**Hand-over note: visit to the provincial education directorate**

The directorate will tender for an Arduino line follower robot kit, about 1,000 a year, for its technical schools. Pupils of 14 and over build it in class with screwdrivers and a soldering iron, then write its software. The lowest bid that meets every line wins, so this is a cheap product. Schools reorder worn or burnt parts from their own budgets, so those must be common catalogue types.

What they need:

- **Controller:** Uno R3 format, 68.6 x 53.3 mm, with its standard holes and headers. The USB socket must stay in reach on the finished robot.
- **Track:** black tape 15 to 20 mm wide on white boards, indoors and dry. Joints between boards can step by 1 mm. The robot must be able to turn on the spot.
- **Speed:** at least 0.5 m/s on a straight.
- **Supply:** 9 V, drawing about 3 W, for 1.5 hours on a charge. It must charge without being taken apart.
- **Storage:** each robot goes into a compartment 170 long, 160 wide and 90 mm high, with everything plugged in.
- **Mass:** 250 g at most, ready to run. It must also carry up to 20 g of add-on sensors at the front.
- **Later lessons:** a serial radio module and up to four simple digital sensors, without a new board.

On our side: we are a small maker of hobby electronics. We pack by hand and have no metalworkers. There is tooling money for a few small parts only, and none for a large one.

---

**What the track asks of the drive**

I size for 250 g plus 20 g of add-ons, a weight of 0.27 x 9.81 = 2.65 N. The hardest regular event is a 1 mm joint. Speed, battery life and storage settle most of the rest.

**1. Two driven wheels and two free balls**

The robot steers by the speed difference of two wheels on one axle, so it can spin about the axle's middle. A steered front axle needs a servo and linkage and cannot turn on the spot.

One ball on the centre line would give three clean contact points. It would also sit where the middle line sensor belongs. I use two balls, 102 mm ahead of the axle and 88 mm apart. The price is a fourth contact point: on a warped board one may lift.

**2. Motors small enough for the mass limit**

- 0.5 m/s on a 43 mm tyre needs 0.5 / (π x 0.043) = 3.7 turns a second, or 222 rpm. A 300 rpm motor leaves room for voltage losses.
- A wheel climbing 1 mm has a lever of √(21.5² - 20.5²) = 6.5 mm. With all the weight on the two wheels, each needs 1.32 N x 6.5 mm = 0.0086 N m.
- I put the centre of mass about 25 mm ahead of the axle with add-ons, so the balls carry 25/102, a quarter, or 0.66 N. A 10 mm ball climbing 1 mm needs three quarters of its load as push, 0.5 N. The wheels give 2 x 0.01 / 0.0215 = 0.93 N.

An N20 gearmotor with a 51:1 gearbox gives 0.01 N m steadily and about 0.03 N m stalled. It weighs about 9.5 g. The common plastic gearmotor weighs about 30 g; two would bring the robot to some 265 g. The N20's open gearbox is acceptable in a dry classroom.

**3. A 9 V block under the controller**

Six AA cells weigh about 140 g and would take the robot to some 335 g. A nickel-metal hydride 9 V block holds about 0.2 Ah, which lasts 0.2 / 0.35 = 0.6 h. I take a lithium-ion block with regulated 9 V, 0.55 Ah and its own USB-C charger: 0.55 / 0.35 = 1.57 h.

Ahead of the controller it would fill the deck needed for add-ons and load the balls. Under the controller it sits over the axle, with its charging socket facing the rear. Pad, battery and strap stand 20.5 mm high, so 20 mm posts would foul. 25 mm posts leave 4.5 mm for leads.

**4. One flat plate, with the motors lying on it**

The chassis is 3 mm PETG sheet, 141.5 x 116 mm, cut by laser. Acrylic is stiffer, with a modulus of about 3000 N/mm² against 2000, but it breaks into sharp pieces; PETG is far tougher. A moulded chassis would be the large tool we cannot pay for, and folded metal needs a trade we lack.

The motors lie flat on the deck, which puts it 5 mm below the axle, at 16.5 mm. At the wire hole about 60 mm of width remains. Even if the whole plate were that narrow, 2.65 N at mid-span would bend it 2.65 x 102³ / (48 x 2000 x 135) = 0.22 mm, against 0.14 mm in acrylic. That is still too little to upset the line sensors.

**5. Holding a motor that has no feet**

The gearbox face has two M1.6 threads, but using them needs an upright bracket. A moulded ABS saddle goes over the can instead, with two M2 screws through the deck. Its ears seat on the deck, so overtightening cannot crush the motor. Each ear holds its lock nut in a hexagonal pocket 1.5 mm deep; on a flat ear the nut would need a 4 mm spanner. Four small cones under the roof press 0.25 mm into the can's space and take up the tolerances. Keys in the plate's slots hold the wheel's toe to about 0.7° (0.1 mm of play at 8 mm). A hook round the gearbox's back plate stops the motor from following when a wheel is pulled off.

**6. Wheels and casters without screws**

The tyre is a stock 34 x 4.5 O-ring on an ABS wheel. The wheel pushes onto the D shaft until the shaft meets the bore's floor, which sets the 138 mm track. The caster is an HDPE socket that snaps into a 13 mm hole and takes a bought acetal ball.

**7. Seeing 15 to 20 mm tape**

Two sensors astride the tape cannot tell "centred" from "lost", so I use three, 15 mm apart. Centred on 20 mm tape, the outer two look 5 mm past its edges. On 15 mm tape the line never hides fully between two.

They sit 97 mm ahead of the axle, 5 mm behind the balls, so the balls govern their height. The TCRT5000 sees best at 2.5 mm. A 2 mm spacer puts it at 13.5 - 2 - 1.6 - 7 = 2.9 mm; without the spacer it would be 4.9 mm.

**8. A shield instead of loose modules**

A separate driver module would need its own mounting and a bundle of jumper wires. Our shield plugs straight onto the controller, 12.5 mm above it, and a silicone pad on the USB shell carries its overhang.

- **Driver:** a socketed L293D gives 0.6 A a channel, and pupils can replace it. After diodes and fuses the motor rail has 7.6 V; the bridge drops about 1.8 V, leaving 5.8 V for a 6 V motor.
- **Direction:** a 74HC14 makes the second direction signal, so each motor uses two controller pins. The motors therefore cannot be braked by shorting them.
- **Inlets:** a screw terminal takes the battery. A second snap lies loose on the deck for a spare block. Each inlet has its own diode, so the bare snap is never live.
- **Later lessons:** a radio socket, and four sensor ports with their own 5 V regulator.

**Cables**

Five sensor wires arch over the shield's front edge and drop through a 15.5 mm hole, which passes their 11.8 mm wide plug. Two wires run to each motor, with heat-shrink over the tags.

**Making, at 1,000 a year**

- Plate: laser-cut PETG, all features through the sheet, no tool.
- Wheel, clamp, caster housing: small injection moulds, 2,000 of each a year. The wheel's groove and the caster's outside need slides; the clamp needs only two plates.
- Shield and sensor board: etched and drilled FR4. The larger parts have wire leads for hand soldering. We crop these before packing, so that they end about 1 mm past the board; the flat on an LED's rim then shows its minus side.
- Bought: gearmotors, O-rings, balls, controller, posts, screws, battery, plugs and wires.

**Assembly**

1. Snap the balls into their housings, and these into the plate from below.
2. Solder and sleeve the motor wires. Lay the motors down, set the clamps over them and drop the nuts into their pockets. Drive the screws from below, with a finger on each nut.
3. Fit the tyres, then push on the wheels.
4. Screw on the posts, then the sensor board with its plug already in.
5. Snap the lead onto the battery, set it on its pad and close the strap under the plate.
6. Screw down the controller, add the pad, press on the soldered shield and plug in the wires. Screw the battery's lead into the terminal and lay the spare snap on the deck.

**Check against the brief**

| Target | Verdict |
|---|---|
| Uno R3 format, 68.6 x 53.3 mm | Met: 68.58 x 53.34 mm, with the standard holes and headers |
| 170 x 160 x 90 mm | Met: about 151 x 143 x 80 over USB socket, wheels and wire loops |
| 250 g | About 224 g estimated; to be weighed |
| 20 g of add-ons | Met: posts at the front, weight included above |
| 0.5 m/s | 290 rpm unloaded gives 0.65 m/s; under load, with each motor's own fuse fitted, to be tested |
| 1 mm joints | Torque suffices; lowest point is 2.4 mm up; to be tested |
| Turning on the spot | Met: the wheels turn it with 0.93 N x 69 mm = 64 N mm; even balls that slid, at a friction of 0.3, would resist with only 0.3 x 0.66 N x 111 mm = 22 N mm |
| Tape 15 to 20 mm | To be tested; at 15 mm, half-way between two sensors is marginal, and if the line is lost there, they must sit closer than 15 mm |
| 9 V, about 3 W | Met: 9 x 0.35 = 3.15 W |
| 1.5 h | 1.57 h when new, a thin margin that ageing will use up; to be tested, and a larger capacity or a lower draw has to be found before release |
| Charging in place, USB in reach | Met, both at the rear |
| Radio and four sensors | Places, pins and supply are on the shield; to be tested with the modules |
| Catalogue spares | Met for motors, tyres, balls, chips and sensors; plate, mouldings and bare boards come from us, and whether the directorate allows that is still to be asked |
| Built with screwdrivers and a soldering iron | Met at the clamps, open at the sensor board: the clamps' M2 lock nuts measure 4.6 mm over their corners and sit in pockets 4.1 mm across flats, so they cannot turn and need no spanner. We crop the leads before packing, which adds hand work but saves the pupils side cutters; a spare LED from a catalogue still needs them. The sensor board's two M3 nuts lie on the flat deck, where only a finger holds them; posts that a hand can grip must replace them |
| Low price | Not costed; parts, moulds and hand work must be priced before we bid |

Weak spots I accept, except where a change is named:

- With every lamp, port and radio in use the draw nears 0.48 A, or 1.1 h. This stays open: we must ask the directorate whether its 1.5 h covers such lessons. If so, the robot needs a battery of at least 0.48 x 1.5 = 0.72 Ah, or a lower draw.
- One stalled motor draws 0.31 A and need not trip the shared fuse; two do, only just. A jammed wheel can so heat its motor enough to burn a finger. Protection against that is missed: before release each motor must get its own resettable fuse on the shield, which carries a start but trips well below 0.31 A. The type has to be found by test, also with a wheel jammed at part power, which draws less, and may cost some speed.
- A full-power start pushes with 2 x 0.03 / 0.0215 = 2.8 N, more than the tyres grip, and can lighten the nose. The software should ramp up.
- The clamp's cones press with an estimated 55 N when new, and perhaps half after creep.
- The plate is not rated for drops or for a pupil leaning on it. PETG makes sharp pieces far less likely than acrylic would, but a drop from desk height has to be tested before release.
- Changing the battery is awkward, as it lies strapped down under the controller. Charging in place makes that rare.

The motors' own fuses are not in the model yet: it still has the shared one.

design.py (build123d, millimetres) builds the pieces and their assembly, and ends with product, the parts list, where each made piece names the folder of its shop programs. Part 1 of 2:

FILE: design.py
"""Two-wheel line follower kit. It drives toward -x; its left side is -y; the origin lies on the floor under the axle's middle."""

from math import acos, atan2, cos, degrees, dist, hypot, pi, radians, sin, sqrt, tan

from build123d import *


UP = (Align.CENTER, Align.CENTER, Align.MIN)
DOWN = (Align.CENTER, Align.CENTER, Align.MAX)
DRAFT = 1  # degrees, on moulded walls
SLOPE = tan(radians(DRAFT))
SHUT_OFF = 3  # degrees, on the walls along which a mould's halves shut on each other
ROOT_R = 0.4  # in the inside corners of mouldings

# Wheels
TYRE_D, TYRE_CORD = 43, 4.5  # a stock O-ring, drawn as sold; stretched on the rim it is 0.9 larger
TYRE_STRETCH = 1  # the tyre's bore is this much under the groove's root
TRACK = 138
AXLE_Z = TYRE_D / 2
RIM_D, RIM_W, RIM_INSIDE_D = 37, 5, 32.5
WEB_T, DISH_D, DISH_DEPTH = 1.6, 27, 1
HUB_D, HUB_IN = 6.4, 4.5  # hub and bosses end this far inside the tyre's middle
BOSS_D, BOSS_HOLE, BOSS_RADII, BOSS_ARMS, RIB_T = 4.4, 2, (5, 10.5), 4, 1.2
HUB_NOSE, HUB_VENT = 2.3, 1.8  # the hub ends this far outside the tyre's middle, with a hole in the floor of its bore
HUB_PLAY, LEAD_IN = 0.04, 0.3
CRUSH, CRUSH_R, CRUSH_L, CRUSH_ANGLES = 0.1, 0.3, 4.9, (210, 330)  # ribs that the shaft flattens by this much each, and that push it onto its flat

# N20 gearmotor; z = 0 is the gearbox's face, and the shaft points to +z
MOTOR_W, MOTOR_H = 12, 10
GEARBOX_L, CAN_L, CAP_L, TAG_L = 9, 13.8, 1.2, 2
GEARBOX_Y = 61  # the gearbox's face from the centre line
SHAFT_D, SHAFT_FLAT, SHAFT_L, FLAT_FROM = 3, 2.5, 9.3, 1
NOSE_D, NOSE_H, FACE_THREAD, FACE_THREAD_X = 3.9, 0.6, 1.6, 4.5
GEAR_PLATE_T, MID_PLATE_Z = 0.8, -5.2
PILLAR_D, PILLAR_AT, PILLAR_HEAD = 2.2, (3.7, -3), (2.4, 0.5)  # the head of the screw in each pillar: diameter and height
GEAR_PIN_D, GEAR_PIN_ANGLE, JOURNAL_D = 0.7, 32, 1
MODULE, PRESSURE_ANGLE, BACKLASH = 0.15, 20, 0.04
STAGES = ((15, 32), (14, 33), (13, 35), (10, 38))  # pinion and wheel teeth from the motor on, 51.45 to 1
PINION_Z = ((-8.1, -6.9), (-7, -4), (-4, -2.7), (-2.8, -0.9))
WHEEL_Z = ((-8, -7), (-5.1, -4), (-3.8, -2.8), (-2.6, -0.9))
RUN = 0.04  # running play in the gearmotor's bearings
CAN_WALL, BUSH_D, BUSH_L = 0.5, 3, 1.2
MAGNET_BORE, MAGNET_Z, MAGNET_W = 8.7, (-19.5, -11.5), 7
CORE_D, CORE_Z, POLES, POLE_W = 8.3, (-18.5, -12.5), 3, 1.4
COMMUTATOR_D, COMMUTATOR_Z = 2, (-22.4, -20)
CAP_BOSS_D, TAG_X, TAG_W, TAG_T = 5, 3.5, 1.5, 0.3
CAN_END = -GEARBOX_L - CAN_L
MOTOR_END = CAN_END - CAP_L
SLEEVE_D, SLEEVE_L, SLEEVE_GAP = 1.9, 4, 0.3  # heat-shrink over each tag and its wire, and its distance from the cap

# Chassis plate
PLATE_T = 3
DECK_Z = AXLE_Z - MOTOR_H / 2
UNDER_Z = DECK_Z - PLATE_T
LOBE_X, LOBE_Y, LOBE_R = -101, 42, 13
SIDE_Y, WING_ROOT_X, WING_X, WING_Y, REAR_X, REAR_Y = 45.5, -32.5, 13, 58, 27.5, 45
WIRE_HOLE_X, WIRE_HOLE_D = -70, 15.5
SPARE_D, SPARE_HOLES = 4, ((-68.5, 14), (-68.5, 24.5), (-79.5, 14), (-87.5, 19.5), (-95, 30), (-84.5, 35.5))
ADAPTER_D, ADAPTER_HOLES = 3.5, ((-36, 27), (22, 27))
M3_HOLE, M3_CUT, M2_HOLE = 3.2, 3.4, 2.4  # ISO 273: fine where drilled, medium where cut or moulded
CLAMP_SLOT_Y, CLAMP_SLOT_L, TIE_SLOT_Y, TIE_SLOT_L = 45.5, 14, 32, 3.5

# Motor clamp; z = 0 is the deck
CLAMP_Y, CLAMP_L, CLAMP_W, CLAMP_TOP, CLAMP_R = 46, 12, 14.4, 1.4, 1.5
CLAMP_FOOT_L = CLAMP_L + MOTOR_H * tan(radians(SHUT_OFF))  # the saddle has its length at the axle's height, above which the gearbox bears on it
CLAMP_SPAN, EAR_R, EAR_T, EAR_ROOT = 18.5, 4, 2.5, 11  # EAR_T lies under the nut
NUT_POCKET = (4.15, 1.5)  # keeps a lock nut from turning: across flats at the mouth, and depth, by which the ear rises round the nut
CLAMP_SQUEEZE, ROOF_PLAY = 0.25, 0.1  # with the ears down on the deck, four crush cones press this far onto the can, and the roof clears it
CRUSH_CONE, CRUSH_CONE_PITCH = (0.15, 0.5), (4, 9)  # their radii at tip and root, and their spacing across and along the can
KEY_Y, KEY_SIZE, KEY_PLAY = 2.6, (4, 2.2, 2), 0.2  # a key under each ear, inboard of the screw, in a notch of the plate's slot
HOOK_H, HOOK_T, HOOK_REACH, HOOK_PLAY = 6, 1.5, 0.9, 0.2  # reaches round the gearbox's back plate, on the side that has no gear

# Ball caster; z = 0 is the plate's underside
CASTER_X, CASTER_Y, CASTER_HOLE = -102, 44, 13
CUP_D, CUP_FLOOR_D, CUP_FLOOR_Z, WINDOW_D, CROWN_D, CROWN_Z = 11.2, 10.4, -4, 4, 6.4, -2.7
CASTER_PLAY, FLANGE_D, FLANGE_T = 0.1, 16, 1.2
NUB, NUB_W, NUB_LAND, NUB_RAMP = 0.3, 2.5, 0.1, 20  # two nubs snap over the deck: barb, width, land and the lead-in's angle
NUB_Z = PLATE_T + 0.25
CUP_TOP = 4.4
BALL_D, BALL_PLAY, LIP_D, LIP_L, SOCKET_D, SOCKET_END_D = 10, 0.1, 9.7, 1, 12.4, 12
BALL_Z = BALL_D / 2 - UNDER_Z

# Brass posts
POST_AF, POST_THREAD = 4.75, 8
FRONT_POST, FRONT_POST_H = (-79.5, 38), 8
MID_POST, MID_POST_H = (-48.5, 19.5), 12
UNO_POST_H = 25

# Screws and nuts: thread, head diameter, head height; thread, across flats, height
PAN_M3, PAN_M2, SMALL_HEAD_M3 = (3, 5.6, 2.4), (2, 4, 1.6), (3, 4.4, 1.5)
NUT_M3, NUT_M2 = (3, 5.5, 2.4), (2, 4, 1.6)
WAVE_M3, WASHER_M2, LOCK_COLLAR = (7, 0.5), (5, 0.3), (3.8, 0.6)  # captive washers and the lock nut's collar: diameter and height
POST_SCREW_L, UNO_SCREW_L, SENSOR_SCREW_L, CLAMP_SCREW_L = 8, 6, 10, 10

# Headers and jumper plugs, 2.54 mm standard
PITCH, PIN, PIN_HOLE, PIN_OUT, PIN_TAIL, ANGLE_BACK = 2.54, 0.64, 1, 6, 3, 1.5
STRIP_W, SOCKET_H, SOCKET_DEPTH = 2.5, 8.5, 6.4
PLUG_L, WIRE_D = 14, 1.5
CLIPPED_TAIL = 2.4  # the motor headers' tails are clipped 0.8 under the board
GRIP = 0.04
BOARD_T = 1.6

# Controller, to the Arduino Uno R3 standard; its origin is the corner by the barrel jack
UNO_X, UNO_Y = 30, 23.7
UNO_OUTLINE = ((0, 0), (66.04, 0), (66.04, 2.54), (68.58, 5.08), (68.58, 37.85), (66.04, 40.39), (66.04, 51.82), (64.52, 53.34), (0, 53.34))
UNO_HOLES = ((13.97, 2.54), (15.24, 50.8), (66.04, 7.62), (66.04, 35.56))
UNO_ROWS = ((36.83, 2.54, 8), (57.15, 2.54, 6), (54.61, 50.8, 8), (30.226, 50.8, 10))  # middle and pins: power, analogue, D0 to D7, D8 to SCL
USB_AT, USB_SIZE = (1.6, 38.1), (16, 12, 10.9)
JACK_Y, JACK_FROM, JACK_L, JACK_W, JACK_H, JACK_FRONT = 7.6, -4, 14.5, 9, 10.9, 3.5
UNO_CHIPS = ((46.4, 16.4, 35.5, 10, 3), (46.4, 16.4, 34.8, 6.4, 6.5), (19.9, 34.6, 5, 5, 1), (7.6, 17.5, 3.5, 6.5, 1.7))  # socket, processor, USB chip, regulator: x, y, sizes
UNO_ICSP = ((64.9, 27.9, 0), (15.7, 46, 90))  # programming headers
UNO_CANS, UNO_CAN_SIZE = ((18.3, 9.2), (25.4, 9.2)), (6.3, 5.5)
CRYSTAL_AT, CRYSTAL_SIZE, RESET_AT, RESET_SIZE = (18.8, 26.2), (11, 4.5, 3.5), (6.3, 49.3), (6, 6, 3)
UNO_Z = DECK_Z + UNO_POST_H
UNO_POSTS = [(UNO_X - x, UNO_Y - y) for x, y in UNO_HOLES]

# Shield; its origin lies over the axle's middle. Places are x, y and a turn
SHIELD_FRONT, SHIELD_REAR, SHIELD_W = -38.5, 29, 53.3
STACK_GAP = 12.5  # set by 12 mm pins
SHELL_PAD = (8, USB_SIZE[1], STACK_GAP - USB_SIZE[2])  # rubber on the USB shell: it insulates, and carries the shield's overhang
SHIELD_Z = UNO_Z + BOARD_T + STACK_GAP
LEAD_D, LEAD_HOLE, LEAD_TAIL = 0.5, 0.8, 2.5  # leads end this far under the board's top
STACK_ROWS = [(UNO_X - x, UNO_Y - y, 0) for x, y, _ in UNO_ROWS]
DRIVER_AT, DRIVER_PINS, INVERTER_AT, INVERTER_PINS = (4.2, -1.7, 0), 16, (-17, -4.7, -90), 14
DIP_ROWS, DIP_SOCKET_W, DIP_SOCKET_H, DIP_W, DIP_H, DIP_SHOULDER = 7.62, 10, 2.8, 6.4, 3.3, 1.4
DIP_MARK_D, DIP_MARK_FROM = 1.8, 3.6  # the round dimple in the top, and its distance from the socket's end
BUZZER_AT, BUZZER_D, BUZZER_H, BUZZER_LEADS = (-12.4, 11.3, 0), 12, 9.5, 7.6
SEAL_D, SEAL_T, SEAL_TAB_D, SEAL_TAB_AT = 11.6, 0.15, 5.4, (-5.2, -3.2)
LED_D, LED_H, LED_RIM_D, LED_RIM_H = 5, 8.6, 5.8, 1
RED_LEDS, GREEN_LEDS, YELLOW_LEDS = ((12, -17.8, 0), (12.2, 13.7, 0)), ((12, -11, 0), (12.2, 7.1, 0)), ((-35.2, -19.5, 90), (-21.8, 15.5, 90))
LDRS, LDR_D, LDR_W, LDR_T, LDR_LEADS, LDR_RISE, LDR_LEAN = ((25.5, -25.6, -45), (25.5, 18.7, 45)), 5.1, 4.3, 2, 3.4, 4, 50
TERMINAL_AT, TERMINAL_PITCH, TERMINAL_HOLE = (24.6, -1.7, 90), 5, 1.3
TERMINAL_FRONT, TERMINAL_BACK, TERMINAL_H, TERMINAL_WAIST, CAGE_W, CAGE_Z = 4, 3.6, 10, 6.4, 3.8, 1.2
TERMINAL_SEAM, TERMINAL_WINDOW, TERMINAL_RIB = (0.4, 3.4, 0.6), (0.7, 1.4), (0.5, 1)  # groove between the screws, test windows, rib that joins blocks in a row
SWITCH_AT, SWITCH_HOLE = (17.9, -1.7, -90), 0.9
MOTOR_HEADERS = ((18.3, -17.8, -90), (18.6, 10.3, 90))
SENSOR_HEADERS = [(-31.7, 8.4 - 4 * PITCH * k, 0) for k in range(3)]
SHORT_LINKS, MID_LINK, LONG_LINK, LINK_D = ((-9.6, -3, 90), (2.2, -13.3, 90), (-25.3, 6, 45), (-20.7, -16.4, 25)), (-1.7, 5.1, 0), (-7.8, -6.4, 90), 0.6
LAMP_LINK = (7.5, -20.7, 28)
BULK_CAP_AT, RAIL_CAP_AT, MOTOR_CAPS = (-1.5, 9.3, 0), (2.5, -20.3, 0), ((18.1, -14, 0), (18.4, 6.3, 0))
GREEN_RESISTORS, LAMP_RESISTORS = ((7, -14.5, -90), (7, 9.8, 90)), ((-31, -24.3, 180), (-23.6, 10.6, 0))
LIGHT_RESISTORS = ((6.7, -23.7, 0), (19, 20, 0))  # the second lies underneath
RADIO_AT, PORT_HEADERS = (-26.8, -16.7, 0), ((-18.6, -22.2, 90), (-9.8, -22.2, 90))
RED_RESISTORS = ((13, -22, 0), (11, 16.6, 0))  # underneath
INLET_DIODES, FUSE_AT, MOSFET_AT, GATE_RESISTOR_AT = ((21.1, -1.7, -90), (22.4, 7, 90)), (13, 20.4, 180), (6.5, 20.4, 0), (6.5, 17, 0)  # underneath
LOGIC_DIODE_AT, MOTOR_DIODE_AT, MOTOR_FUSE_AT = (-10, 17, 0), (-1, 15, 0), (6, -1.7, 0)  # underneath
PORT_REGULATOR_AT, PORT_CAPS = (-3.5, -16, 0), ((-3.5, -12, 0), (-8.5, -16, 90))  # underneath
GAUGE_RESISTORS = ((-27, 17.5, 0), (-27, 15, 0))  # underneath
CHIP_CAPS, SPEED_RESISTORS = ((15.7, -8.5, 0), (-3.5, -0.8, 0), (-16.5, 2, 180)), ((-3, -9, 0), (3.5, 9.5, 90))  # underneath
SPARE_INLET_AT = (26.3, 7, 0)  # the loose snap's leads are soldered in here from below

# Slide switch, to its data sheet
SLIDE_SWITCH_L = 8.5  # body length along the travel
SLIDE_SWITCH_W = 3.7  # body width
SLIDE_SWITCH_H = 3.5  # body height, along the lever
SLIDE_SWITCH_TURN = 0  # 0: lever up from the board, 90: lever level with the board
SLIDE_SWITCH_MID = 1.75  # height of the body's middle above the board
SLIDE_SWITCH_LEVER = 4  # how far the lever stands out
SLIDE_SWITCH_LEVER_X = 2  # lever size along the travel
SLIDE_SWITCH_LEVER_Y = 1.5  # lever size across
SLIDE_SWITCH_TRAVEL = 2  # travel from one position to the next
SLIDE_SWITCH_WAYS = 2  # positions
SLIDE_SWITCH_PINS = [[-2.5, 0], [0, 0], [2.5, 0]]  # pins' places on the board, x and y
SLIDE_SWITCH_PEGS = []  # x of the frame's solder legs, if it has them
SLIDE_SWITCH_PIN = 0.6  # pin width

# Line sensor board; its parts side looks at the floor
SENSOR_X, SENSOR_SCREW_X, SENSOR_SCREW_Y = -93, -90, 32.5
SENSOR_SIZE, SENSOR_CORNER_R = (17, 73), 2
SPACER_D, SPACER_H = 6, 2  # sets the sensors' faces 2.9 over the floor; they see best at 2.5
EYE_X, EYE_PITCH = -4, 15  # the three reflective sensors on the board
EYE_SIZE, EYE_LENS_D, EYE_LENS_PITCH = (10.2, 5.8, 7), 3, 3.5  # TCRT5000, to its data sheet
EYE_LEADS, EYE_PEG_PITCH, EYE_PEG_D, EYE_PEG_HOLE = (5.5, PITCH), 3.8, 1.6, 2.5
SENSOR_WIRES, PH_PITCH, PH_SIZE, PH_BACK, PH_PLUG = 5, 2, (7.6, 11.9, 4.8), 1.35, (6.8, 10.7, 3.4)  # JST PH standard
PH_DEPTH, PH_KEY, PH_GRIP = 5, (5, 0.7), (0.9, 11.8)  # the plug's keying rib and its finger flange
SENSOR_Z = UNDER_Z - SPACER_H

# Supply
SNAP_AT, SNAP_SIZE, SNAP_PITCH = (-35.7, -23, 37), (26, 13, 2.5), 12.7  # PP3 battery standard
SNAP_SOCKET_D, SNAP_STUD_D, SNAP_H, SNAP_PETALS, SNAP_SLIT, SNAP_WALL = 8.4, 5.7, 3, 6, 0.5, 0.6
SNAP_NECK_D = 5.4  # behind each stud's head, to the PP3 battery standard
SNAP_RAMP, SNAP_SHEET = 0.4, 0.2  # the length of the lead-ins on heads and lips, and the petals' thickness
SNAP_RIVET = (2.2, 1.2, 1.5)  # its flared end in the base: radii and depth
PACK_AT, PACK_SIZE, PACK_R, PACK_POLE_H = (3.5, 2.5), (46, 26.5, 17.5), 2.2, 2.5  # PP3 battery standard; it lies under the controller, poles to the front
POLE_FOOT = (4.4, 3.6, 0.8)  # each pole's foot in the case: radii and depth
CHARGE_PORT = (8.4, 2.6, 6.5)  # USB-C standard, in the battery's foot
PACK_PAD = (30, 20, 2)  # hook-and-loop, as mated
STRAP_W, STRAP_T, STRAP_SLOT = 10, 1, (12, 3)


def both_sides(*points):
    """Each point on the left and on the right of the centre line."""
    return [(x, side * y) for x, y in points for side in (-1, 1)]


def row(count, pitch=PITCH):
    """Evenly spaced offsets about 0."""
    return [(k - (count - 1) / 2) * pitch for k in range(count)]


def polar(radius, angle):
    return radius * cos(radians(angle)), radius * sin(radians(angle))


def placed(place, z=0):
    x, y, turn = place
    return Location((x, y, z), (0, 0, turn))


def on_board(place, points):
    """Points of a part, in the coordinates of the board that it stands on."""
    return [tuple((placed(place) * Pos(*point)).position)[:2] for point in points]


# Chassis

PLATE_HOLES = (
    ("screw holes", M3_CUT, both_sides(FRONT_POST, MID_POST, (SENSOR_SCREW_X, SENSOR_SCREW_Y)) + UNO_POSTS),
    ("adapter holes", ADAPTER_D, both_sides(*ADAPTER_HOLES)),
    ("spare holes", SPARE_D, both_sides(*SPARE_HOLES)),
    ("caster seats", CASTER_HOLE, both_sides((CASTER_X, CASTER_Y))),
    ("wire hole", WIRE_HOLE_D, [(WIRE_HOLE_X, 0)]),
)
PLATE_SLOTS = (
    ("tie slots", (M2_HOLE, TIE_SLOT_L), both_sides(*[(x, TIE_SLOT_Y) for x in row(2, CLAMP_SPAN)])),
    ("strap slots", STRAP_SLOT, [(PACK_AT[0], PACK_AT[1] + y) for y in row(2, PACK_SIZE[1] + 2 * STRAP_T)]),
)
KEY_X = (CLAMP_SPAN + M2_HOLE - KEY_PLAY - KEY_SIZE[0]) / 2


def clamp_slot(side_x, side_y):
    """The corners of a clamp screw's slot, anticlockwise, with the notch for the clamp's key."""
    inner, outer, notch = (CLAMP_SPAN - M2_HOLE) / 2, (CLAMP_SPAN + M2_HOLE) / 2, KEY_X - (KEY_SIZE[0] + KEY_PLAY) / 2
    near, far = (CLAMP_SLOT_Y + y for y in row(2, CLAMP_SLOT_L))
    key_near, key_far = (CLAMP_Y - KEY_Y + y for y in row(2, KEY_SIZE[1] + KEY_PLAY))
    corners = [(outer, near), (outer, far), (inner, far), (inner, key_far), (notch, key_far), (notch, key_near), (inner, key_near), (inner, near)]
    return [(side_x * x, side_y * y) for x, y in corners[:: side_x * side_y]]


CLAMP_SLOTS = [clamp_slot(side_x, side_y) for side_y in (-1, 1) for side_x in (-1, 1)]


def make_chassis_plate():
    notch_x = LOBE_X + sqrt(LOBE_R**2 - (SIDE_Y - LOBE_Y) ** 2)
    with BuildPart() as plate:
        with BuildSketch():
            with BuildLine():
                Line((LOBE_X - LOBE_R, 0), (LOBE_X - LOBE_R, LOBE_Y))
                ThreePointArc((LOBE_X - LOBE_R, LOBE_Y), (LOBE_X, LOBE_Y + LOBE_R), (notch_x, SIDE_Y))
                Polyline((notch_x, SIDE_Y), (WING_ROOT_X, SIDE_Y), (-WING_X, WING_Y), (WING_X, WING_Y), (REAR_X, REAR_Y), (REAR_X, 0))
                mirror(about=Plane.XZ)
            make_face()
            for _, diameter, points in PLATE_HOLES:
                with Locations(*points):
                    Circle(diameter / 2, mode=Mode.SUBTRACT)
            for _, size, points in PLATE_SLOTS:
                with Locations(*points):
                    Rectangle(*size, mode=Mode.SUBTRACT)
            for corners in CLAMP_SLOTS:
                Polygon(*corners, align=None, mode=Mode.SUBTRACT)
        extrude(amount=PLATE_T)
    return plate.part


def make_motor_clamp():
    height = MOTOR_H + CLAMP_TOP
    with BuildPart() as clamp:
        with BuildSketch(Plane.XZ) as outline:
            Trapezoid(CLAMP_W, height, 90 - DRAFT, align=(Align.CENTER, Align.MIN))
            fillet(outline.vertices().group_by(Axis.Y)[-1], CLAMP_R)
        extrude(amount=CLAMP_L, both=True)
        with BuildSketch(Plane.YZ):  # the two open ends
            Trapezoid(CLAMP_FOOT_L, height, 90 - SHUT_OFF, align=(Align.CENTER, Align.MIN))
        extrude(amount=CLAMP_W, both=True, mode=Mode.INTERSECT)
        root_x, root_y, screw_x = CLAMP_W / 2 - 0.5, EAR_ROOT / 2, CLAMP_SPAN / 2
        touch_x, touch_y = polar(EAR_R, degrees(atan2(root_y, root_x - screw_x) - acos(EAR_R / hypot(root_x - screw_x, root_y))))
        flank = [(root_x, -root_y), (screw_x + touch_x, -touch_y), (screw_x + touch_x, touch_y), (root_x, root_y)]
        with BuildSketch():  # ears, with flanks that touch their round ends
            Polygon(*flank, *[(-x, -y) for x, y in flank], align=None)
            with GridLocations(CLAMP_SPAN, 1, 2, 1):
                Circle(EAR_R)
        extrude(amount=EAR_T + NUT_POCKET[1], taper=DRAFT)
        with BuildSketch(Plane.XZ):  # saddle for the N20 can, 12 x 10
            with Locations((0, MOTOR_H / 2)):
                Circle(MOTOR_W / 2)
                Rectangle(MOTOR_W + 1, MOTOR_H + 2 * ROOF_PLAY, mode=Mode.INTERSECT)
            Trapezoid(MOTOR_W + 2 * SLOPE * MOTOR_H / 2, MOTOR_H / 2, 90 - DRAFT, align=(Align.CENTER, Align.MIN))
        extrude(amount=CLAMP_L, both=True, mode=Mode.SUBTRACT)
        with Locations((0, 0, MOTOR_H - CLAMP_SQUEEZE)), GridLocations(*CRUSH_CONE_PITCH, 2, 2):
            Cone(*CRUSH_CONE, CLAMP_SQUEEZE + ROOF_PLAY, align=UP)
        inside, tip, end = -(MOTOR_W + HOOK_PLAY) / 2, HOOK_REACH - MOTOR_W / 2, -CLAMP_L / 2
        back, catch = inside - HOOK_T, end - GEAR_PLATE_T - HOOK_PLAY
        with BuildSketch():  # the gearbox's back plate lies between the saddle's end and this hook
            Polygon((back, end + HOOK_T), (back, catch - HOOK_T), (tip, catch - HOOK_T), (tip, catch), (inside, catch), (inside, end + HOOK_T), align=None)
        extrude(amount=HOOK_H, taper=DRAFT / 2)
        with BuildSketch():
            with Locations(*[(x, KEY_Y) for x in row(2, 2 * KEY_X)]):
                Rectangle(*KEY_SIZE[:2])
        extrude(amount=-KEY_SIZE[2], taper=DRAFT)
        chamfer(clamp.edges().group_by(Axis.Z)[0], LEAD_IN)
        with GridLocations(CLAMP_SPAN, 1, 2, 1):
            Cylinder(M2_HOLE / 2, EAR_T + NUT_POCKET[1], align=UP, mode=Mode.SUBTRACT)
        with BuildSketch(Plane.XY.offset(EAR_T + NUT_POCKET[1])):  # pockets for the lock nuts
            with GridLocations(CLAMP_SPAN, 1, 2, 1):
                RegularPolygon(NUT_POCKET[0] / 2, 6, major_radius=False, rotation=30)
        extrude(amount=-NUT_POCKET[1], taper=DRAFT, mode=Mode.SUBTRACT)
    return clamp.part


def make_caster_housing():
    plug_r, nub_r, seat_r = (CASTER_HOLE - CASTER_PLAY) / 2, CASTER_HOLE / 2 + NUB, BALL_D / 2 + BALL_PLAY
    lip_z = BALL_Z - sqrt(seat_r**2 - (LIP_D / 2) ** 2)
    window_z = BALL_Z + sqrt(seat_r**2 - (WINDOW_D / 2) ** 2)
    with BuildPart() as housing:
        with BuildSketch(Plane.XZ) as section:
            with BuildLine():
                Polyline(
                    (WINDOW_D / 2, window_z), (WINDOW_D / 2 + 0.1, CROWN_Z), (CROWN_D / 2, CROWN_Z), (CUP_FLOOR_D / 2 - 1, CUP_FLOOR_Z), (CUP_FLOOR_D / 2, CUP_FLOOR_Z),
                    (CUP_D / 2, CUP_TOP), (plug_r - LEAD_IN / 2, CUP_TOP), (plug_r, CUP_TOP - 2 * LEAD_IN), (plug_r, 0),  # hollow plug
                    (FLANGE_D / 2, 0), (FLANGE_D / 2, -FLANGE_T), (SOCKET_D / 2, -FLANGE_T),  # flange
                    (SOCKET_END_D / 2, lip_z - LIP_L), (LIP_D / 2 + LEAD_IN, lip_z - LIP_L), (LIP_D / 2, lip_z),  # lip with its lead-in
                )
                ThreePointArc((LIP_D / 2, lip_z), (seat_r, BALL_Z), (WINDOW_D / 2, window_z))
            make_face()
            fillet([v for v in section.vertices() if abs(v.Y - CUP_FLOOR_Z) < 0.01 or dist((v.X, v.Y), (SOCKET_D / 2, -FLANGE_T)) < 0.01], ROOT_R)
        revolve(axis=Axis.Z)
        root_r, ramp_z = CUP_D / 2 + LEAD_IN, NUB_Z + NUB_LAND
        with BuildSketch(Plane.XZ) as nub:  # the thin wall goes oval to let the nubs through the plate
            Polygon((root_r, NUB_Z), (nub_r, NUB_Z), (nub_r, ramp_z), (nub_r - (CUP_TOP - ramp_z) * tan(radians(NUB_RAMP)), CUP_TOP), (root_r, CUP_TOP), align=None)
        ring = revolve(nub.sketch, Axis.Z, mode=Mode.PRIVATE)
        add(ring & Box(FLANGE_D, NUB_W, CUP_TOP, align=UP, mode=Mode.PRIVATE))
    return housing.part


def make_caster_ball():
    with BuildPart() as ball:
        Sphere(BALL_D / 2)
    return ball.part


# Wheel; z = 0 is the tyre's middle, and +z is the outer side

def make_wheel():
    face, groove = RIM_W / 2, (TYRE_D + TYRE_STRETCH - TYRE_CORD) / 2
    floor = GEARBOX_Y + SHAFT_L - TRACK / 2  # the shaft's end stops here, and so sets the track
    ring_back, dish, dish_back = face - WEB_T, face - DISH_DEPTH, face - DISH_DEPTH - WEB_T
    with BuildPart() as wheel:
        with BuildSketch(Plane.XZ) as section:
            Polygon(
                (0, -HUB_IN), (HUB_D / 2, -HUB_IN), (HUB_D / 2 + SLOPE * HUB_IN, dish_back),
                (DISH_D / 2 + DISH_DEPTH / 2, dish_back), (DISH_D / 2 + DISH_DEPTH, ring_back),
                (RIM_INSIDE_D / 2 - 0.2, ring_back), (RIM_INSIDE_D / 2, -face), (RIM_D / 2, -face), (RIM_D / 2, face),
                (DISH_D / 2, face), (DISH_D / 2 - DISH_DEPTH / 2, dish), (HUB_D / 2 - 0.4, dish), (HUB_D / 2 - 0.7, HUB_NOSE), (0, HUB_NOSE),
                align=None,
            )
            fillet(section.vertices().filter_by_position(Axis.Y, ring_back - 0.01, dish + 0.01), ROOT_R)
            with Locations((groove, 0)):
                Circle(TYRE_CORD / 2, mode=Mode.SUBTRACT)
        revolve(axis=Axis.Z)
        height = HUB_IN + dish_back
        with Locations((0, 0, -HUB_IN)):
            for radius in BOSS_RADII:
                with PolarLocations(radius, BOSS_ARMS):
                    Cone(BOSS_D / 2, BOSS_D / 2 + SLOPE * height, height, align=UP)
        fillet([edge for web in wheel.faces().filter_by(Plane.XY).filter_by_position(Axis.Z, dish_back - 0.01, dish_back + 0.01) for wire in web.inner_wires() for edge in wire.edges()], ROOT_R / 2)
        with BuildSketch(Plane.XY.offset(dish_back)):
            with PolarLocations(sum(BOSS_RADII) / 2, BOSS_ARMS):
                Rectangle(BOSS_RADII[1] - BOSS_RADII[0], RIB_T)
        extrude(amount=1 - height, taper=DRAFT)
        with Locations((0, 0, -HUB_IN)):
            for radius in BOSS_RADII:
                with PolarLocations(radius, BOSS_ARMS):
                    Cone(BOSS_HOLE / 2 + SLOPE * (HUB_IN + dish), BOSS_HOLE / 2, HUB_IN + dish, align=UP, mode=Mode.SUBTRACT)
        with BuildSketch(Plane.XY.offset(-HUB_IN)):  # for the N20's 3 mm D shaft
            Circle((SHAFT_D + HUB_PLAY) / 2)
            with Locations((0, SHAFT_FLAT - SHAFT_D / 2)):
                Rectangle(SHAFT_D, SHAFT_D, align=(Align.CENTER, Align.MIN), mode=Mode.SUBTRACT)
        extrude(amount=HUB_IN + floor, mode=Mode.SUBTRACT)
        Cylinder(HUB_VENT / 2, HUB_NOSE, align=UP, mode=Mode.SUBTRACT)
        mouth = min(wheel.faces().sort_by(Axis.Z)[0].inner_wires(), key=lambda wire: wire.distance_to((0, 0, -HUB_IN)))
        chamfer(mouth.edges(), LEAD_IN)
        with Locations(*[(*polar(SHAFT_D / 2 - CRUSH + CRUSH_R, angle), floor - CRUSH_L) for angle in CRUSH_ANGLES]):
            Cylinder(CRUSH_R, CRUSH_L, align=UP)
            Cone(CRUSH_R / 8, CRUSH_R, 2 * LEAD_IN, align=DOWN)
    return wheel.part


def make_tyre():
    with BuildPart() as tyre:
        Torus((TYRE_D - TYRE_CORD) / 2, TYRE_CORD / 2)
    return tyre.part


# Gearmotor, bought as a unit; the two screws between gearbox and can are left out

FIRST_PIN = polar(MODULE * sum(STAGES[0]) / 2, GEAR_PIN_ANGLE)
SECOND_PIN = polar(MODULE * sum(STAGES[2]) / 2, GEAR_PIN_ANGLE + 180)
MESH_ANGLES = (GEAR_PIN_ANGLE, GEAR_PIN_ANGLE + 180, GEAR_PIN_ANGLE + 180, GEAR_PIN_ANGLE)  # from each pinion to its wheel


def spur(teeth, tooth_at):
    """An involute gear's outline, with one tooth at that angle."""
    pitch_r = MODULE * teeth / 2
    base_r, root_r, tip_r = pitch_r * cos(radians(PRESSURE_ANGLE)), pitch_r - 1.25 * MODULE, pitch_r + 0.9 * MODULE

    def involute(r):
        angle = acos(min(base_r / r, 1))
        return tan(angle) - angle

    def flank(k, side):
        half = (pi * MODULE - BACKLASH) / (4 * pitch_r) + involute(pitch_r)
        return [polar(r, tooth_at + 360 * k / teeth + side * degrees(half - involute(r))) for r in (root_r, pitch_r, tip_r)]

    with BuildSketch() as outline:
        with BuildLine():
            for k in range(teeth):
                rising, falling = flank(k, -1), flank(k, 1)
                ThreePointArc(*rising)
                Line(rising[-1], falling[-1])
                ThreePointArc(*falling[::-1])
                Line(falling[0], flank(k + 1, -1)[0])
        make_face()
    return outline.sketch


def pinion(stage):
    low, high = PINION_Z[stage]
    return extrude(Pos(0, 0, low) * spur(STAGES[stage][0], MESH_ANGLES[stage]), high - low, dir=(0, 0, 1))


def gear_wheel(stage):
    low, high = WHEEL_Z[stage]
    teeth = STAGES[stage][1]
    return extrude(Pos(0, 0, low) * spur(teeth, MESH_ANGLES[stage] + 180 + 180 / teeth), high - low, dir=(0, 0, 1))


def compound_gear(stage, axle_d):
    """The wheel of one stage on the pinion of the next."""
    teeth = gear_wheel(stage), pinion(stage + 1)
    with BuildPart() as gear:
        add(teeth)
        Cylinder((axle_d + RUN) / 2, GEARBOX_L, align=DOWN, mode=Mode.SUBTRACT)
    return gear.part


def make_first_gear():
    return compound_gear(0, GEAR_PIN_D)


def make_second_gear():
    return compound_gear(1, JOURNAL_D)


def make_third_gear():
    return compound_gear(2, GEAR_PIN_D)


def make_output_shaft():
    teeth, gear_z = gear_wheel(3), WHEEL_Z[3][0]
    with BuildPart() as shaft:
        with Locations((0, 0, gear_z)):
            Cylinder(SHAFT_D / 2, SHAFT_L - gear_z, align=UP)
        chamfer(shaft.edges().sort_by(Axis.Z)[-1], LEAD_IN)
        with Locations((0, 0, gear_z)):
            Cylinder(JOURNAL_D / 2, gear_z - MID_PLATE_Z + GEAR_PLATE_T, align=DOWN)
        with Locations((0, SHAFT_FLAT - SHAFT_D / 2, FLAT_FROM)):
            Box(SHAFT_D, SHAFT_D, SHAFT_L, align=(Align.CENTER, Align.MIN, Align.MIN), mode=Mode.SUBTRACT)
        add(teeth)
    return shaft.part


def make_gearbox_frame():
    x, y = PILLAR_AT
    with BuildPart() as frame:
        with BuildSketch(*[Plane.XY.offset(z) for z in (0, MID_PLATE_Z, GEAR_PLATE_T - GEARBOX_L)]):
            RectangleRounded(MOTOR_W, MOTOR_H, 0.6)
        extrude(amount=-GEAR_PLATE_T)
        Cylinder(NOSE_D / 2, NOSE_H, align=UP)
        with Locations((x, y), (-x, -y)):
            Cylinder(PILLAR_D / 2, GEARBOX_L, align=DOWN)
            Cylinder(PILLAR_HEAD[0] / 2, PILLAR_HEAD[1], align=UP)
        with BuildSketch(Plane.XY.offset(PILLAR_HEAD[1])):  # cross recesses
            with Locations((x, y), (-x, -y)):
                Rectangle(0.6 * PILLAR_HEAD[0], 0.15 * PILLAR_HEAD[0])
                Rectangle(0.15 * PILLAR_HEAD[0], 0.6 * PILLAR_HEAD[0])
        extrude(amount=-PILLAR_HEAD[1], mode=Mode.SUBTRACT)
        with Locations((*FIRST_PIN, MID_PLATE_Z)):  # the first gear's pinion reaches through the middle plate
            Cylinder(MODULE * (STAGES[1][0] / 2 + 2), GEAR_PLATE_T, align=DOWN, mode=Mode.SUBTRACT)
        with Locations(FIRST_PIN):
            Cylinder(GEAR_PIN_D / 2, GEARBOX_L, align=DOWN)
        with Locations(SECOND_PIN):
            Cylinder(GEAR_PIN_D / 2, -MID_PLATE_Z, align=DOWN)
        Cylinder((SHAFT_D + RUN) / 2, 2 * GEAR_PLATE_T, mode=Mode.SUBTRACT)
        with Locations((0, 0, MID_PLATE_Z)):
            Cylinder((JOURNAL_D + RUN) / 2, GEAR_PLATE_T, align=DOWN, mode=Mode.SUBTRACT)
        with Locations((0, 0, -GEARBOX_L)):
            Cylinder(BUSH_D / 2, GEAR_PLATE_T, align=UP, mode=Mode.SUBTRACT)
        with GridLocations(2 * FACE_THREAD_X, 1, 2, 1):
            Cylinder(FACE_THREAD / 2, GEAR_PLATE_T, align=DOWN, mode=Mode.SUBTRACT)
    return frame.part


def can_section(z, wall=0):
    with BuildSketch(Plane.XY.offset(z)) as section:
        Circle(MOTOR_W / 2 - wall)
        Rectangle(MOTOR_W + 1, MOTOR_H - 2 * wall, mode=Mode.INTERSECT)
    return section.sketch


def make_motor_can():
    with BuildPart() as can:
        extrude(can_section(CAN_END), CAN_L)
        extrude(can_section(CAN_END, CAN_WALL), CAN_L - CAN_WALL, mode=Mode.SUBTRACT)
        Cylinder(BUSH_D / 2, GEARBOX_L + CAN_WALL, align=DOWN, mode=Mode.SUBTRACT)
    return can.part


def make_motor_magnets():
    low, high = MAGNET_Z
    with BuildPart() as magnets:
        with BuildSketch(Plane.XY.offset(low)):
            Circle(MOTOR_W / 2 - CAN_WALL)
            Circle(MAGNET_BORE / 2, mode=Mode.SUBTRACT)
            Rectangle(MOTOR_W, MAGNET_W, mode=Mode.INTERSECT)
        extrude(amount=high - low)
    return magnets.part


def make_motor_bushes():
    with BuildPart() as bushes:
        with BuildSketch(Plane.XY.offset(-GEARBOX_L - CAN_WALL), Plane.XY.offset(MOTOR_END)):
            Circle(BUSH_D / 2)
            Circle((JOURNAL_D + RUN) / 2, mode=Mode.SUBTRACT)
        extrude(amount=BUSH_L)
    return bushes.part


def make_motor_cap():
    with BuildPart() as cap:
        extrude(can_section(MOTOR_END), CAP_L)
        with Locations((0, 0, MOTOR_END)):
            Cylinder(CAP_BOSS_D / 2, CAP_L, align=DOWN)
            Cylinder(BUSH_D / 2, CAP_L, align=UP, mode=Mode.SUBTRACT)
            with GridLocations(2 * TAG_X, 1, 2, 1):
                Box(TAG_T, TAG_W, CAP_L, align=UP, mode=Mode.SUBTRACT)
    return cap.part


def make_motor_brushes():
    leaf_t, leaf_w, leaf_z = 0.15, 1, COMMUTATOR_Z[0] + 0.5
    with BuildPart() as brushes:
        with Locations((0, 0, MOTOR_END - TAG_L)), PolarLocations(TAG_X, 2):
            Box(TAG_T, TAG_W, leaf_z + leaf_w - MOTOR_END + TAG_L, align=UP)  # solder tags
        with BuildSketch(Plane.XY.offset(leaf_z)):
            with PolarLocations(0, 2):
                with Locations((TAG_X / 2 - 0.5, (COMMUTATOR_D + leaf_t) / 2)):
                    Rectangle(TAG_X + 1, leaf_t)  # leaves on the commutator
                with Locations((TAG_X, 0)):
                    Rectangle(TAG_T, COMMUTATOR_D / 2 + leaf_t, align=(Align.CENTER, Align.MIN))
        extrude(amount=leaf_w)
    return brushes.part


def make_armature():
    teeth, (low, high) = pinion(0), CORE_Z
    with BuildPart() as armature:
        with BuildSketch(Plane.XY.offset(low)):
            Circle(CORE_D / 2)
            Circle(CORE_D / 2 - 0.6, mode=Mode.SUBTRACT)
            with PolarLocations(CORE_D / 2, POLES, 180 / POLES):
                Rectangle(2, 1.2, mode=Mode.SUBTRACT)  # winding slots
            with PolarLocations(CORE_D / 4 - 0.2, POLES):
                Rectangle(CORE_D / 2 - 0.4, POLE_W)
            Circle(JOURNAL_D)
        extrude(amount=high - low)
        with Locations((0, 0, MOTOR_END + 0.1)):
            Cylinder(JOURNAL_D / 2, PINION_Z[0][1] - MOTOR_END - 0.1, align=UP)
        add(teeth)
    return armature.part


def make_armature_windings():
    (low, high), coil_r, coil_l, coil_t = CORE_Z, 2.2, 1.8, 0.9
    with BuildPart() as windings:
        with Locations((0, 0, (low + high) / 2)), PolarLocations(coil_r, POLES):
            Box(coil_l, POLE_W + 2 * coil_t, high - low + 2 * coil_t)
            Box(coil_l, POLE_W, high - low, mode=Mode.SUBTRACT)
        with BuildSketch(Plane.XY.offset(COMMUTATOR_Z[0])):
            Circle(COMMUTATOR_D / 2)
            Circle(JOURNAL_D / 2, mode=Mode.SUBTRACT)
        extrude(amount=COMMUTATOR_Z[1] - COMMUTATOR_Z[0])
        with BuildSketch(Plane.XY.offset(COMMUTATOR_Z[1])):  # riser ring from the commutator to the coils
            Circle(coil_r)
            Circle(JOURNAL_D / 2, mode=Mode.SUBTRACT)
        extrude(amount=low - coil_t - COMMUTATOR_Z[1])
    return windings.part


def make_tag_sleeve():
    with BuildPart() as sleeve:
        Cylinder(SLEEVE_D / 2, SLEEVE_L, align=DOWN)
        with Locations((0, 0, SLEEVE_GAP - TAG_L)):
            Cylinder(WIRE_D / 2, SLEEVE_L, align=DOWN, mode=Mode.SUBTRACT)
        Box(TAG_T - GRIP, TAG_W, TAG_L, align=DOWN, mode=Mode.SUBTRACT)  # shrunk onto the tag
    return sleeve.part


# Posts and fasteners

def post(height):
    depth = min(POST_THREAD, height / 2)
    with BuildPart() as hexagon:
        Cylinder(0.59 * POST_AF, height, align=UP)
        chamfer(hexagon.edges().filter_by(GeomType.CIRCLE), 0.08 * POST_AF)
        with BuildSketch():
            RegularPolygon(POST_AF / 2, 6, major_radius=False)
        extrude(amount=height, mode=Mode.INTERSECT)
        with Locations((0, 0, 0), (0, 0, height - depth)):
            Cylinder(PAN_M3[0] / 2, depth, align=UP, mode=Mode.SUBTRACT)
    return hexagon.part


def make_front_post():
    return post(FRONT_POST_H)


def make_middle_post():
    return post(MID_POST_H)


def make_controller_post():
    return post(UNO_POST_H)


def pan_screw(size, length, washer=None):
    """z = 0 bears on the work: the head's underside, or that of its captive washer."""
    thread, head_d, head_h = size
    under = washer[1] if washer else 0
    with BuildPart() as screw:
        with Locations((0, 0, under)):
            Cylinder(head_d / 2, head_h, align=UP)
            Cylinder(thread / 2, length, align=DOWN)
        fillet(screw.edges().sort_by(Axis.Z)[-1], head_h / 2)
        chamfer(screw.edges().sort_by(Axis.Z)[0], 0.12 * thread)
        with BuildSketch(Plane.XY.offset(under + head_h)):  # cross recess
            Rectangle(0.55 * head_d, 0.12 * head_d)
            Rectangle(0.12 * head_d, 0.55 * head_d)
        extrude(amount=-0.6 * head_h, mode=Mode.SUBTRACT)
        if washer:
            Cylinder(washer[0] / 2, under, align=UP)  # drawn flat and in one with the screw
    return screw.part


def make_post_screw():
    return pan_screw(PAN_M3, POST_SCREW_L, WAVE_M3)


def make_controller_screw():
    return pan_screw(SMALL_HEAD_M3, UNO_SCREW_L)


def make_sensor_screw():
    return pan_screw(PAN_M3, SENSOR_SCREW_L, WAVE_M3)


def make_clamp_screw():
    return pan_screw(PAN_M2, CLAMP_SCREW_L, WASHER_M2)


def hex_nut(size, collar=None):
    thread, flats, height = size
    with BuildPart() as nut:
        Cylinder(0.58 * flats, height, align=UP)
        chamfer(nut.edges().filter_by(GeomType.CIRCLE), 0.07 * flats)
        with BuildSketch():
            RegularPolygon(flats / 2, 6, major_radius=False)
        extrude(amount=height, mode=Mode.INTERSECT)
        if collar:
            with Locations((0, 0, height)):
                Cylinder(collar[0] / 2, collar[1], align=UP)
            chamfer(nut.edges().sort_by(Axis.Z)[-1], collar[1] / 2)
        Hole(thread / 2)
    return nut.part


def make_sensor_nut():
    return hex_nut(NUT_M3)


def make_clamp_nut():
    return hex_nut(NUT_M2, LOCK_COLLAR)


def make_sensor_spacer():
    with BuildPart() as spacer:
        Cylinder(SPACER_D / 2, SPACER_H, align=UP)
        Cylinder(M3_HOLE / 2, SPACER_H, align=UP, mode=Mode.SUBTRACT)
    return spacer.part


# Controller, bought as a unit; its larger parts are grouped by material

def make_controller_board():
    with BuildPart() as board:
        with BuildSketch():
            Polygon(*UNO_OUTLINE, align=None)
            with Locations(*UNO_HOLES):
                Circle(M3_HOLE / 2, mode=Mode.SUBTRACT)
        extrude(amount=BOARD_T)
    return board.part


def make_controller_sockets():
    with BuildPart() as sockets:
        for x, y, count in UNO_ROWS:
            with Locations((x, y)):
                Box(count * PITCH, STRIP_W, SOCKET_H, align=UP)
            with Locations((x, y, SOCKET_H)), GridLocations(PITCH, 1, count, 1):
                Box(PIN - GRIP, PIN - GRIP, SOCKET_DEPTH, align=DOWN, mode=Mode.SUBTRACT)
        with BuildSketch(Plane.YZ.offset(JACK_FROM)):  # socket for a 5.5 x 2.1 barrel plug
            with Locations((JACK_Y, 0)):
                Rectangle(JACK_W, JACK_H - 5, align=(Align.CENTER, Align.MIN))
            with Locations((JACK_Y, JACK_H - 5)):
                Circle(JACK_W / 2 - 0.5)
        extrude(amount=JACK_L)
        with Locations((JACK_FROM + JACK_FRONT / 2, JACK_Y)):
            Box(JACK_FRONT, JACK_W, JACK_H, align=UP)
        with BuildSketch(Plane.YZ.offset(JACK_FROM)):
            with Locations((JACK_Y, JACK_H - 5)):
                Circle(3.1)
                Circle(1, mode=Mode.SUBTRACT)
        extrude(amount=JACK_L - 3, mode=Mode.SUBTRACT)
    return sockets.part


def make_controller_chips():
    with BuildPart() as chips:
        for x, y, *size in UNO_CHIPS:
            with Locations((x, y)):
                Box(*size, align=UP)
        with Locations(*map(placed, UNO_ICSP)):
            Box(2 * PITCH, 3 * PITCH, PITCH, align=UP)
            with GridLocations(PITCH, PITCH, 2, 3):
                Box(PIN, PIN, PITCH + PIN_OUT, align=UP)
    return chips.part


def make_controller_cans():
    length, _, height = USB_SIZE
    with BuildPart() as cans:
        with Locations(USB_AT):
            Box(*USB_SIZE, align=UP)
        with BuildSketch(Plane.YZ.offset(USB_AT[0] - length / 2)) as mouth:  # USB type B standard
            with Locations((USB_AT[1], height / 2)):
                Rectangle(8.5, 7.8)
                chamfer(mouth.vertices().group_by(Axis.Y)[-1], 1.4)
                Rectangle(5.6, 3.2, mode=Mode.SUBTRACT)
        extrude(amount=9, mode=Mode.SUBTRACT)
        with Locations(*UNO_CANS):
            Cylinder(UNO_CAN_SIZE[0] / 2, UNO_CAN_SIZE[1], align=UP)
        with BuildSketch():
            with Locations(CRYSTAL_AT):
                SlotOverall(*CRYSTAL_SIZE[:2])
        extrude(amount=CRYSTAL_SIZE[2])
        with Locations(RESET_AT):
            Box(*RESET_SIZE, align=UP)
            Cylinder(RESET_SIZE[0] / 4, RESET_SIZE[2] + 1, align=UP)
    return cans.part


def make_shell_pad():
    with BuildPart() as pad:
        Box(*SHELL_PAD, align=UP)
    return pad.part


# The two circuit boards, bare

def along_x(count, pitch=PITCH):
    return [(x, 0) for x in row(count, pitch)]


def along_y(count, pitch=PITCH):
    return [(0, y) for y in row(count, pitch)[::-1]]


def dip_leads(count):
    """From pin 1, at the notched -x end, round to the last."""
    xs = row(count // 2)
    return [(x, -DIP_ROWS / 2) for x in xs] + [(x, DIP_ROWS / 2) for x in xs[::-1]]


SHIELD_LEADS = {  # the parts that are soldered in by hand: place, leads from pin 1 on, hole
    **{f"J{k + 1}": (place, along_x(count), PIN_HOLE) for k, (place, (_, _, count)) in enumerate(zip(STACK_ROWS, UNO_ROWS))},
    **{f"J{k + 5}": (place, along_y(3), PIN_HOLE) for k, place in enumerate(SENSOR_HEADERS)},
    **{f"J{k + 8}": (place, along_y(2), PIN_HOLE) for k, place in enumerate(MOTOR_HEADERS)},
    "J10": (TERMINAL_AT, along_x(2, TERMINAL_PITCH), TERMINAL_HOLE),
    "J11": (SPARE_INLET_AT, along_y(2), PIN_HOLE),
    "SW1": (SWITCH_AT, SLIDE_SWITCH_PINS, SWITCH_HOLE),
    "U1": (DRIVER_AT, dip_leads(DRIVER_PINS), LEAD_HOLE),
    "U2": (INVERTER_AT, dip_leads(INVERTER_PINS), LEAD_HOLE),
    "BZ1": (BUZZER_AT, along_x(2, BUZZER_LEADS), LEAD_HOLE),
    **{f"D{k + 1}": (place, along_x(2), LEAD_HOLE) for k, place in enumerate(RED_LEDS + GREEN_LEDS + YELLOW_LEDS)},
    **{f"R{k + 1}": (place, along_y(2, LDR_LEADS), LEAD_HOLE) for k, place in enumerate(LDRS)},
    **{f"R{k + 11}": (place, along_x(2, 2 * PITCH), LEAD_HOLE) for k, place in enumerate(SHORT_LINKS)},
    "R15": (MID_LINK, along_x(2, 3 * PITCH), LEAD_HOLE),
    "R16": (LONG_LINK, along_x(2, 4 * PITCH), LEAD_HOLE),
    "R22": (LAMP_LINK, along_x(2, 1.5 * PITCH), LEAD_HOLE),
}
SENSOR_HOLES = both_sides((SENSOR_SCREW_X - SENSOR_X, SENSOR_SCREW_Y))
PH_MOUTH = PH_SIZE[0] - PH_BACK
LINE_SOCKET_AT, LINE_PINS = (SENSOR_SIZE[0] / 2 - PH_MOUTH, 0, 0), along_y(SENSOR_WIRES, PH_PITCH)  # its mouth is at the rear edge
EYES = [(EYE_X, y, 90) for y in row(3, EYE_PITCH)]
EYE_PINS = [(x * EYE_LEADS[0] / 2, y * EYE_LEADS[1] / 2) for x, y in ((-1, 1), (-1, -1), (1, -1), (1, 1))]  # collector, emitter, cathode, anode


def make_shield():
    with BuildPart() as shield:
        with BuildSketch():
            with Locations((SHIELD_FRONT, UNO_Y)):
                Rectangle(SHIELD_REAR - SHIELD_FRONT, SHIELD_W, align=(Align.MIN, Align.MAX))
            for place, leads, hole in SHIELD_LEADS.values():
                with Locations(*on_board(place, leads)):
                    Circle(hole / 2, mode=Mode.SUBTRACT)
        extrude(amount=BOARD_T)
    return shield.part


def make_sensor_board():
    with BuildPart() as board:
        with BuildSketch():
            RectangleRounded(*SENSOR_SIZE, SENSOR_CORNER_R)
            with Locations(*SENSOR_HOLES):
                Circle(M3_HOLE / 2, mode=Mode.SUBTRACT)
            with Locations(*on_board(LINE_SOCKET_AT, LINE_PINS)):
                Circle(LEAD_HOLE / 2, mode=Mode.SUBTRACT)
            for eye in EYES:
                with Locations(*on_board(eye, EYE_PINS)):
                    Circle(PIN_HOLE / 2, mode=Mode.SUBTRACT)
                with Locations(*on_board(eye, along_y(2, EYE_PEG_PITCH))):
                    Circle(EYE_PEG_HOLE / 2, mode=Mode.SUBTRACT)
        extrude(amount=BOARD_T)
    return board.part


# Bought parts on the boards; z = 0 is the board's face. A chip is one with its socket, and LEDs, buzzer, line sensors and PH socket with their leads

def stacking_strip(count):
    with BuildPart() as strip:
        Box(count * PITCH, STRIP_W, SOCKET_H, align=UP)
        with Locations((0, 0, SOCKET_H)), Locations(*along_x(count)):
            Box(PIN_HOLE, PIN_HOLE, SOCKET_DEPTH, align=DOWN, mode=Mode.SUBTRACT)
            Box(PIN, PIN, SOCKET_H, align=DOWN, mode=Mode.SUBTRACT)
    return strip.part


def make_stacking_pin():
    with BuildPart() as pin:
        Box(PIN, PIN, BOARD_T + STACK_GAP - SOCKET_H + SOCKET_DEPTH, align=DOWN)
        Box(PIN, PIN, SOCKET_H - SOCKET_DEPTH, align=UP)
        with Locations((0, 0, SOCKET_H - SOCKET_DEPTH)):  # forked contact
            Box(PIN_HOLE, PIN_HOLE, SOCKET_DEPTH - 1.5, align=UP)
            Box(PIN, PIN_HOLE, SOCKET_DEPTH, align=UP, mode=Mode.SUBTRACT)
            Box(PIN_HOLE, PIN_HOLE, PIN, align=UP)
    return pin.part

def make_stacking_strip_6():
    return stacking_strip(6)


def make_stacking_strip_8():
    return stacking_strip(8)


def make_stacking_strip_10():
    return stacking_strip(10)


def make_sensor_header_bar():
    with BuildPart() as bar:
        Box(PITCH, 3 * PITCH, PITCH, align=UP)
        with Locations(*along_y(3)):
            Box(PIN, PIN, PITCH, align=UP, mode=Mode.SUBTRACT)
    return bar.part


def make_sensor_header_pins():
    with BuildPart() as pins:
        with Locations((0, 0, -PIN_TAIL)), Locations(*along_y(3)):
            Box(PIN, PIN, PIN_TAIL + PITCH + PIN_OUT, align=UP)
    return pins.part


def make_motor_header_bar():
    with BuildPart() as bar:
        with Locations((ANGLE_BACK + PITCH / 2, 0, PITCH / 2)):
            Box(PITCH, 2 * PITCH, PITCH)
            with Locations(*along_y(2)):
                Box(PITCH, PIN, PIN, mode=Mode.SUBTRACT)
    return bar.part


def make_motor_header_pins():
    with BuildPart() as pins:
        with Locations((0, 0, PITCH / 2)), Locations(*along_y(2)):
            Box(ANGLE_BACK + PITCH + PIN_OUT, PIN, PIN, align=(Align.MIN, Align.CENTER, Align.CENTER))
            with Locations((0, 0, PIN / 2)):
                Box(PIN, PIN, CLIPPED_TAIL + (PITCH + PIN) / 2, align=DOWN)
    return pins.part


def wire_plug(poles, window_side):
    with BuildPart() as plug:
        Box(STRIP_W, STRIP_W + (poles - 1) * PITCH, PLUG_L, align=UP)
        with Locations(*along_y(poles)):
            Box(PIN - GRIP, PIN - GRIP, PIN_OUT + 0.5, align=UP, mode=Mode.SUBTRACT)
            with Locations((0, 0, PLUG_L)):
                Box(WIRE_D + 0.2, WIRE_D + 0.2, 4, align=DOWN, mode=Mode.SUBTRACT)  # the crimp's room
            with Locations((window_side * STRIP_W / 2, 0, PLUG_L / 2 - 1)):
                Box(0.6, 1.2, 3, mode=Mode.SUBTRACT)  # latch window
    return plug.part


def make_jumper_plug():
    return wire_plug(1, -1)


def make_motor_plug():
    return wire_plug(2, 1)


def make_line_sensor():
    length, width, height = EYE_SIZE
    with BuildPart() as sensor:
        Box(length, width, height - EYE_LENS_D / 2, align=UP)
        chamfer(sensor.edges().filter_by(Axis.Z).group_by(Axis.X)[-1], width / 4)
        Box(EYE_LENS_PITCH - EYE_LENS_D - 0.1, width, height, align=UP)  # baffle between emitter and receiver
        with Locations((0, 0, height - EYE_LENS_D / 2)), Locations(*along_x(2, EYE_LENS_PITCH)):
            Sphere(EYE_LENS_D / 2, arc_size1=0, align=UP)
        with Locations(*EYE_PINS):
            Cylinder(LEAD_D / 2, LEAD_TAIL, align=DOWN)
        with Locations(*along_y(2, EYE_PEG_PITCH)):
            Cylinder(EYE_PEG_D / 2, LEAD_TAIL, align=DOWN)
    return sensor.part


def ph_section(x, under=0):
    """The outline of the sensor lead's plug, with the rib that keys it."""
    _, width, height = PH_PLUG
    with BuildSketch(Plane.YZ.offset(x)) as section:
        with Locations((0, PH_SIZE[2] / 2)):
            Rectangle(width - under, height)
        with Locations((0, (PH_SIZE[2] + height + PH_KEY[1]) / 2)):
            Rectangle(*PH_KEY)
    return section.sketch


def make_line_socket():
    with BuildPart() as socket:
        with Locations((PH_SIZE[0] / 2 - PH_BACK, 0)):
            Box(*PH_SIZE, align=UP)
        extrude(ph_section(PH_MOUTH - PH_DEPTH, GRIP), PH_DEPTH, mode=Mode.SUBTRACT)
        with Locations(*LINE_PINS):
            Cylinder(LEAD_D / 2, LEAD_TAIL, align=DOWN)
    return socket.part


def make_line_plug():
    with BuildPart() as plug:
        extrude(ph_section(PH_MOUTH - PH_DEPTH), PH_PLUG[0])
        with Locations((PH_MOUTH - PH_DEPTH + PH_PLUG[0] - PH_GRIP[0] / 2, 0, PH_SIZE[2] / 2)):
            Box(*PH_GRIP, PH_PLUG[2])
    return plug.part


def dip_body(count):
    length = count / 2 * PITCH
    with BuildPart() as chip:
        Box(length, DIP_SOCKET_W, DIP_SOCKET_H, align=UP)
        with Locations(*dip_leads(count)):
            Cylinder(LEAD_D / 2, DIP_SOCKET_H, align=UP, mode=Mode.SUBTRACT)
        with Locations((0, 0, DIP_SOCKET_H)):
            Box(length - 0.8, DIP_W, DIP_H, align=UP)
        chamfer(chip.edges().group_by(Axis.Z)[-1], 0.3)
        with Locations((0.4 - length / 2, 0, DIP_SOCKET_H + DIP_H)):
            Cylinder(1, 1, mode=Mode.SUBTRACT)  # notch at pin 1
        with Locations((DIP_MARK_FROM - length / 2, 0, DIP_SOCKET_H + DIP_H)):
            Cylinder(DIP_MARK_D / 2, 0.4, mode=Mode.SUBTRACT)
    return chip.part


def dip_legs(count):
    rise, strip = DIP_H / 2 + 0.3, 0.25
    with BuildPart() as legs:
        with BuildSketch(*[Plane.YZ.offset(x - DIP_SHOULDER / 2) for x in row(count // 2)]):
            with Locations((0, DIP_SOCKET_H)):
                Rectangle(DIP_ROWS + strip, rise, align=(Align.CENTER, Align.MIN))
                Rectangle(DIP_ROWS - strip, rise - strip, align=(Align.CENTER, Align.MIN), mode=Mode.SUBTRACT)
                Rectangle(DIP_W, rise, align=(Align.CENTER, Align.MIN), mode=Mode.SUBTRACT)
        extrude(amount=DIP_SHOULDER, dir=(1, 0, 0))
        with Locations((0, 0, DIP_SOCKET_H)), Locations(*dip_leads(count)):
            Cylinder(LEAD_D / 2, DIP_SOCKET_H + LEAD_TAIL, align=DOWN)
    return legs.part


def make_driver_chip():
    return dip_body(DRIVER_PINS)


def make_driver_legs():
    return dip_legs(DRIVER_PINS)


def make_inverter_chip():
    return dip_body(INVERTER_PINS)


def make_inverter_legs():
    return dip_legs(INVERTER_PINS)


def make_buzzer():
    with BuildPart() as buzzer:
        Cylinder(BUZZER_D / 2, BUZZER_H, align=UP)
        with Locations((0, 0, BUZZER_H)):
            Cylinder(1, 2, align=DOWN, mode=Mode.SUBTRACT)  # sound hole
        with Locations(*along_x(2, BUZZER_LEADS)):
            Cylinder(LEAD_D / 2, LEAD_TAIL, align=DOWN)
    return buzzer.part


def make_buzzer_seal():
    with BuildPart() as seal:
        with BuildSketch(Plane.XY.offset(BUZZER_H)):
            Circle(SEAL_D / 2)
            with Locations(SEAL_TAB_AT):
                Circle(SEAL_TAB_D / 2)
        extrude(amount=SEAL_T)
    return seal.part
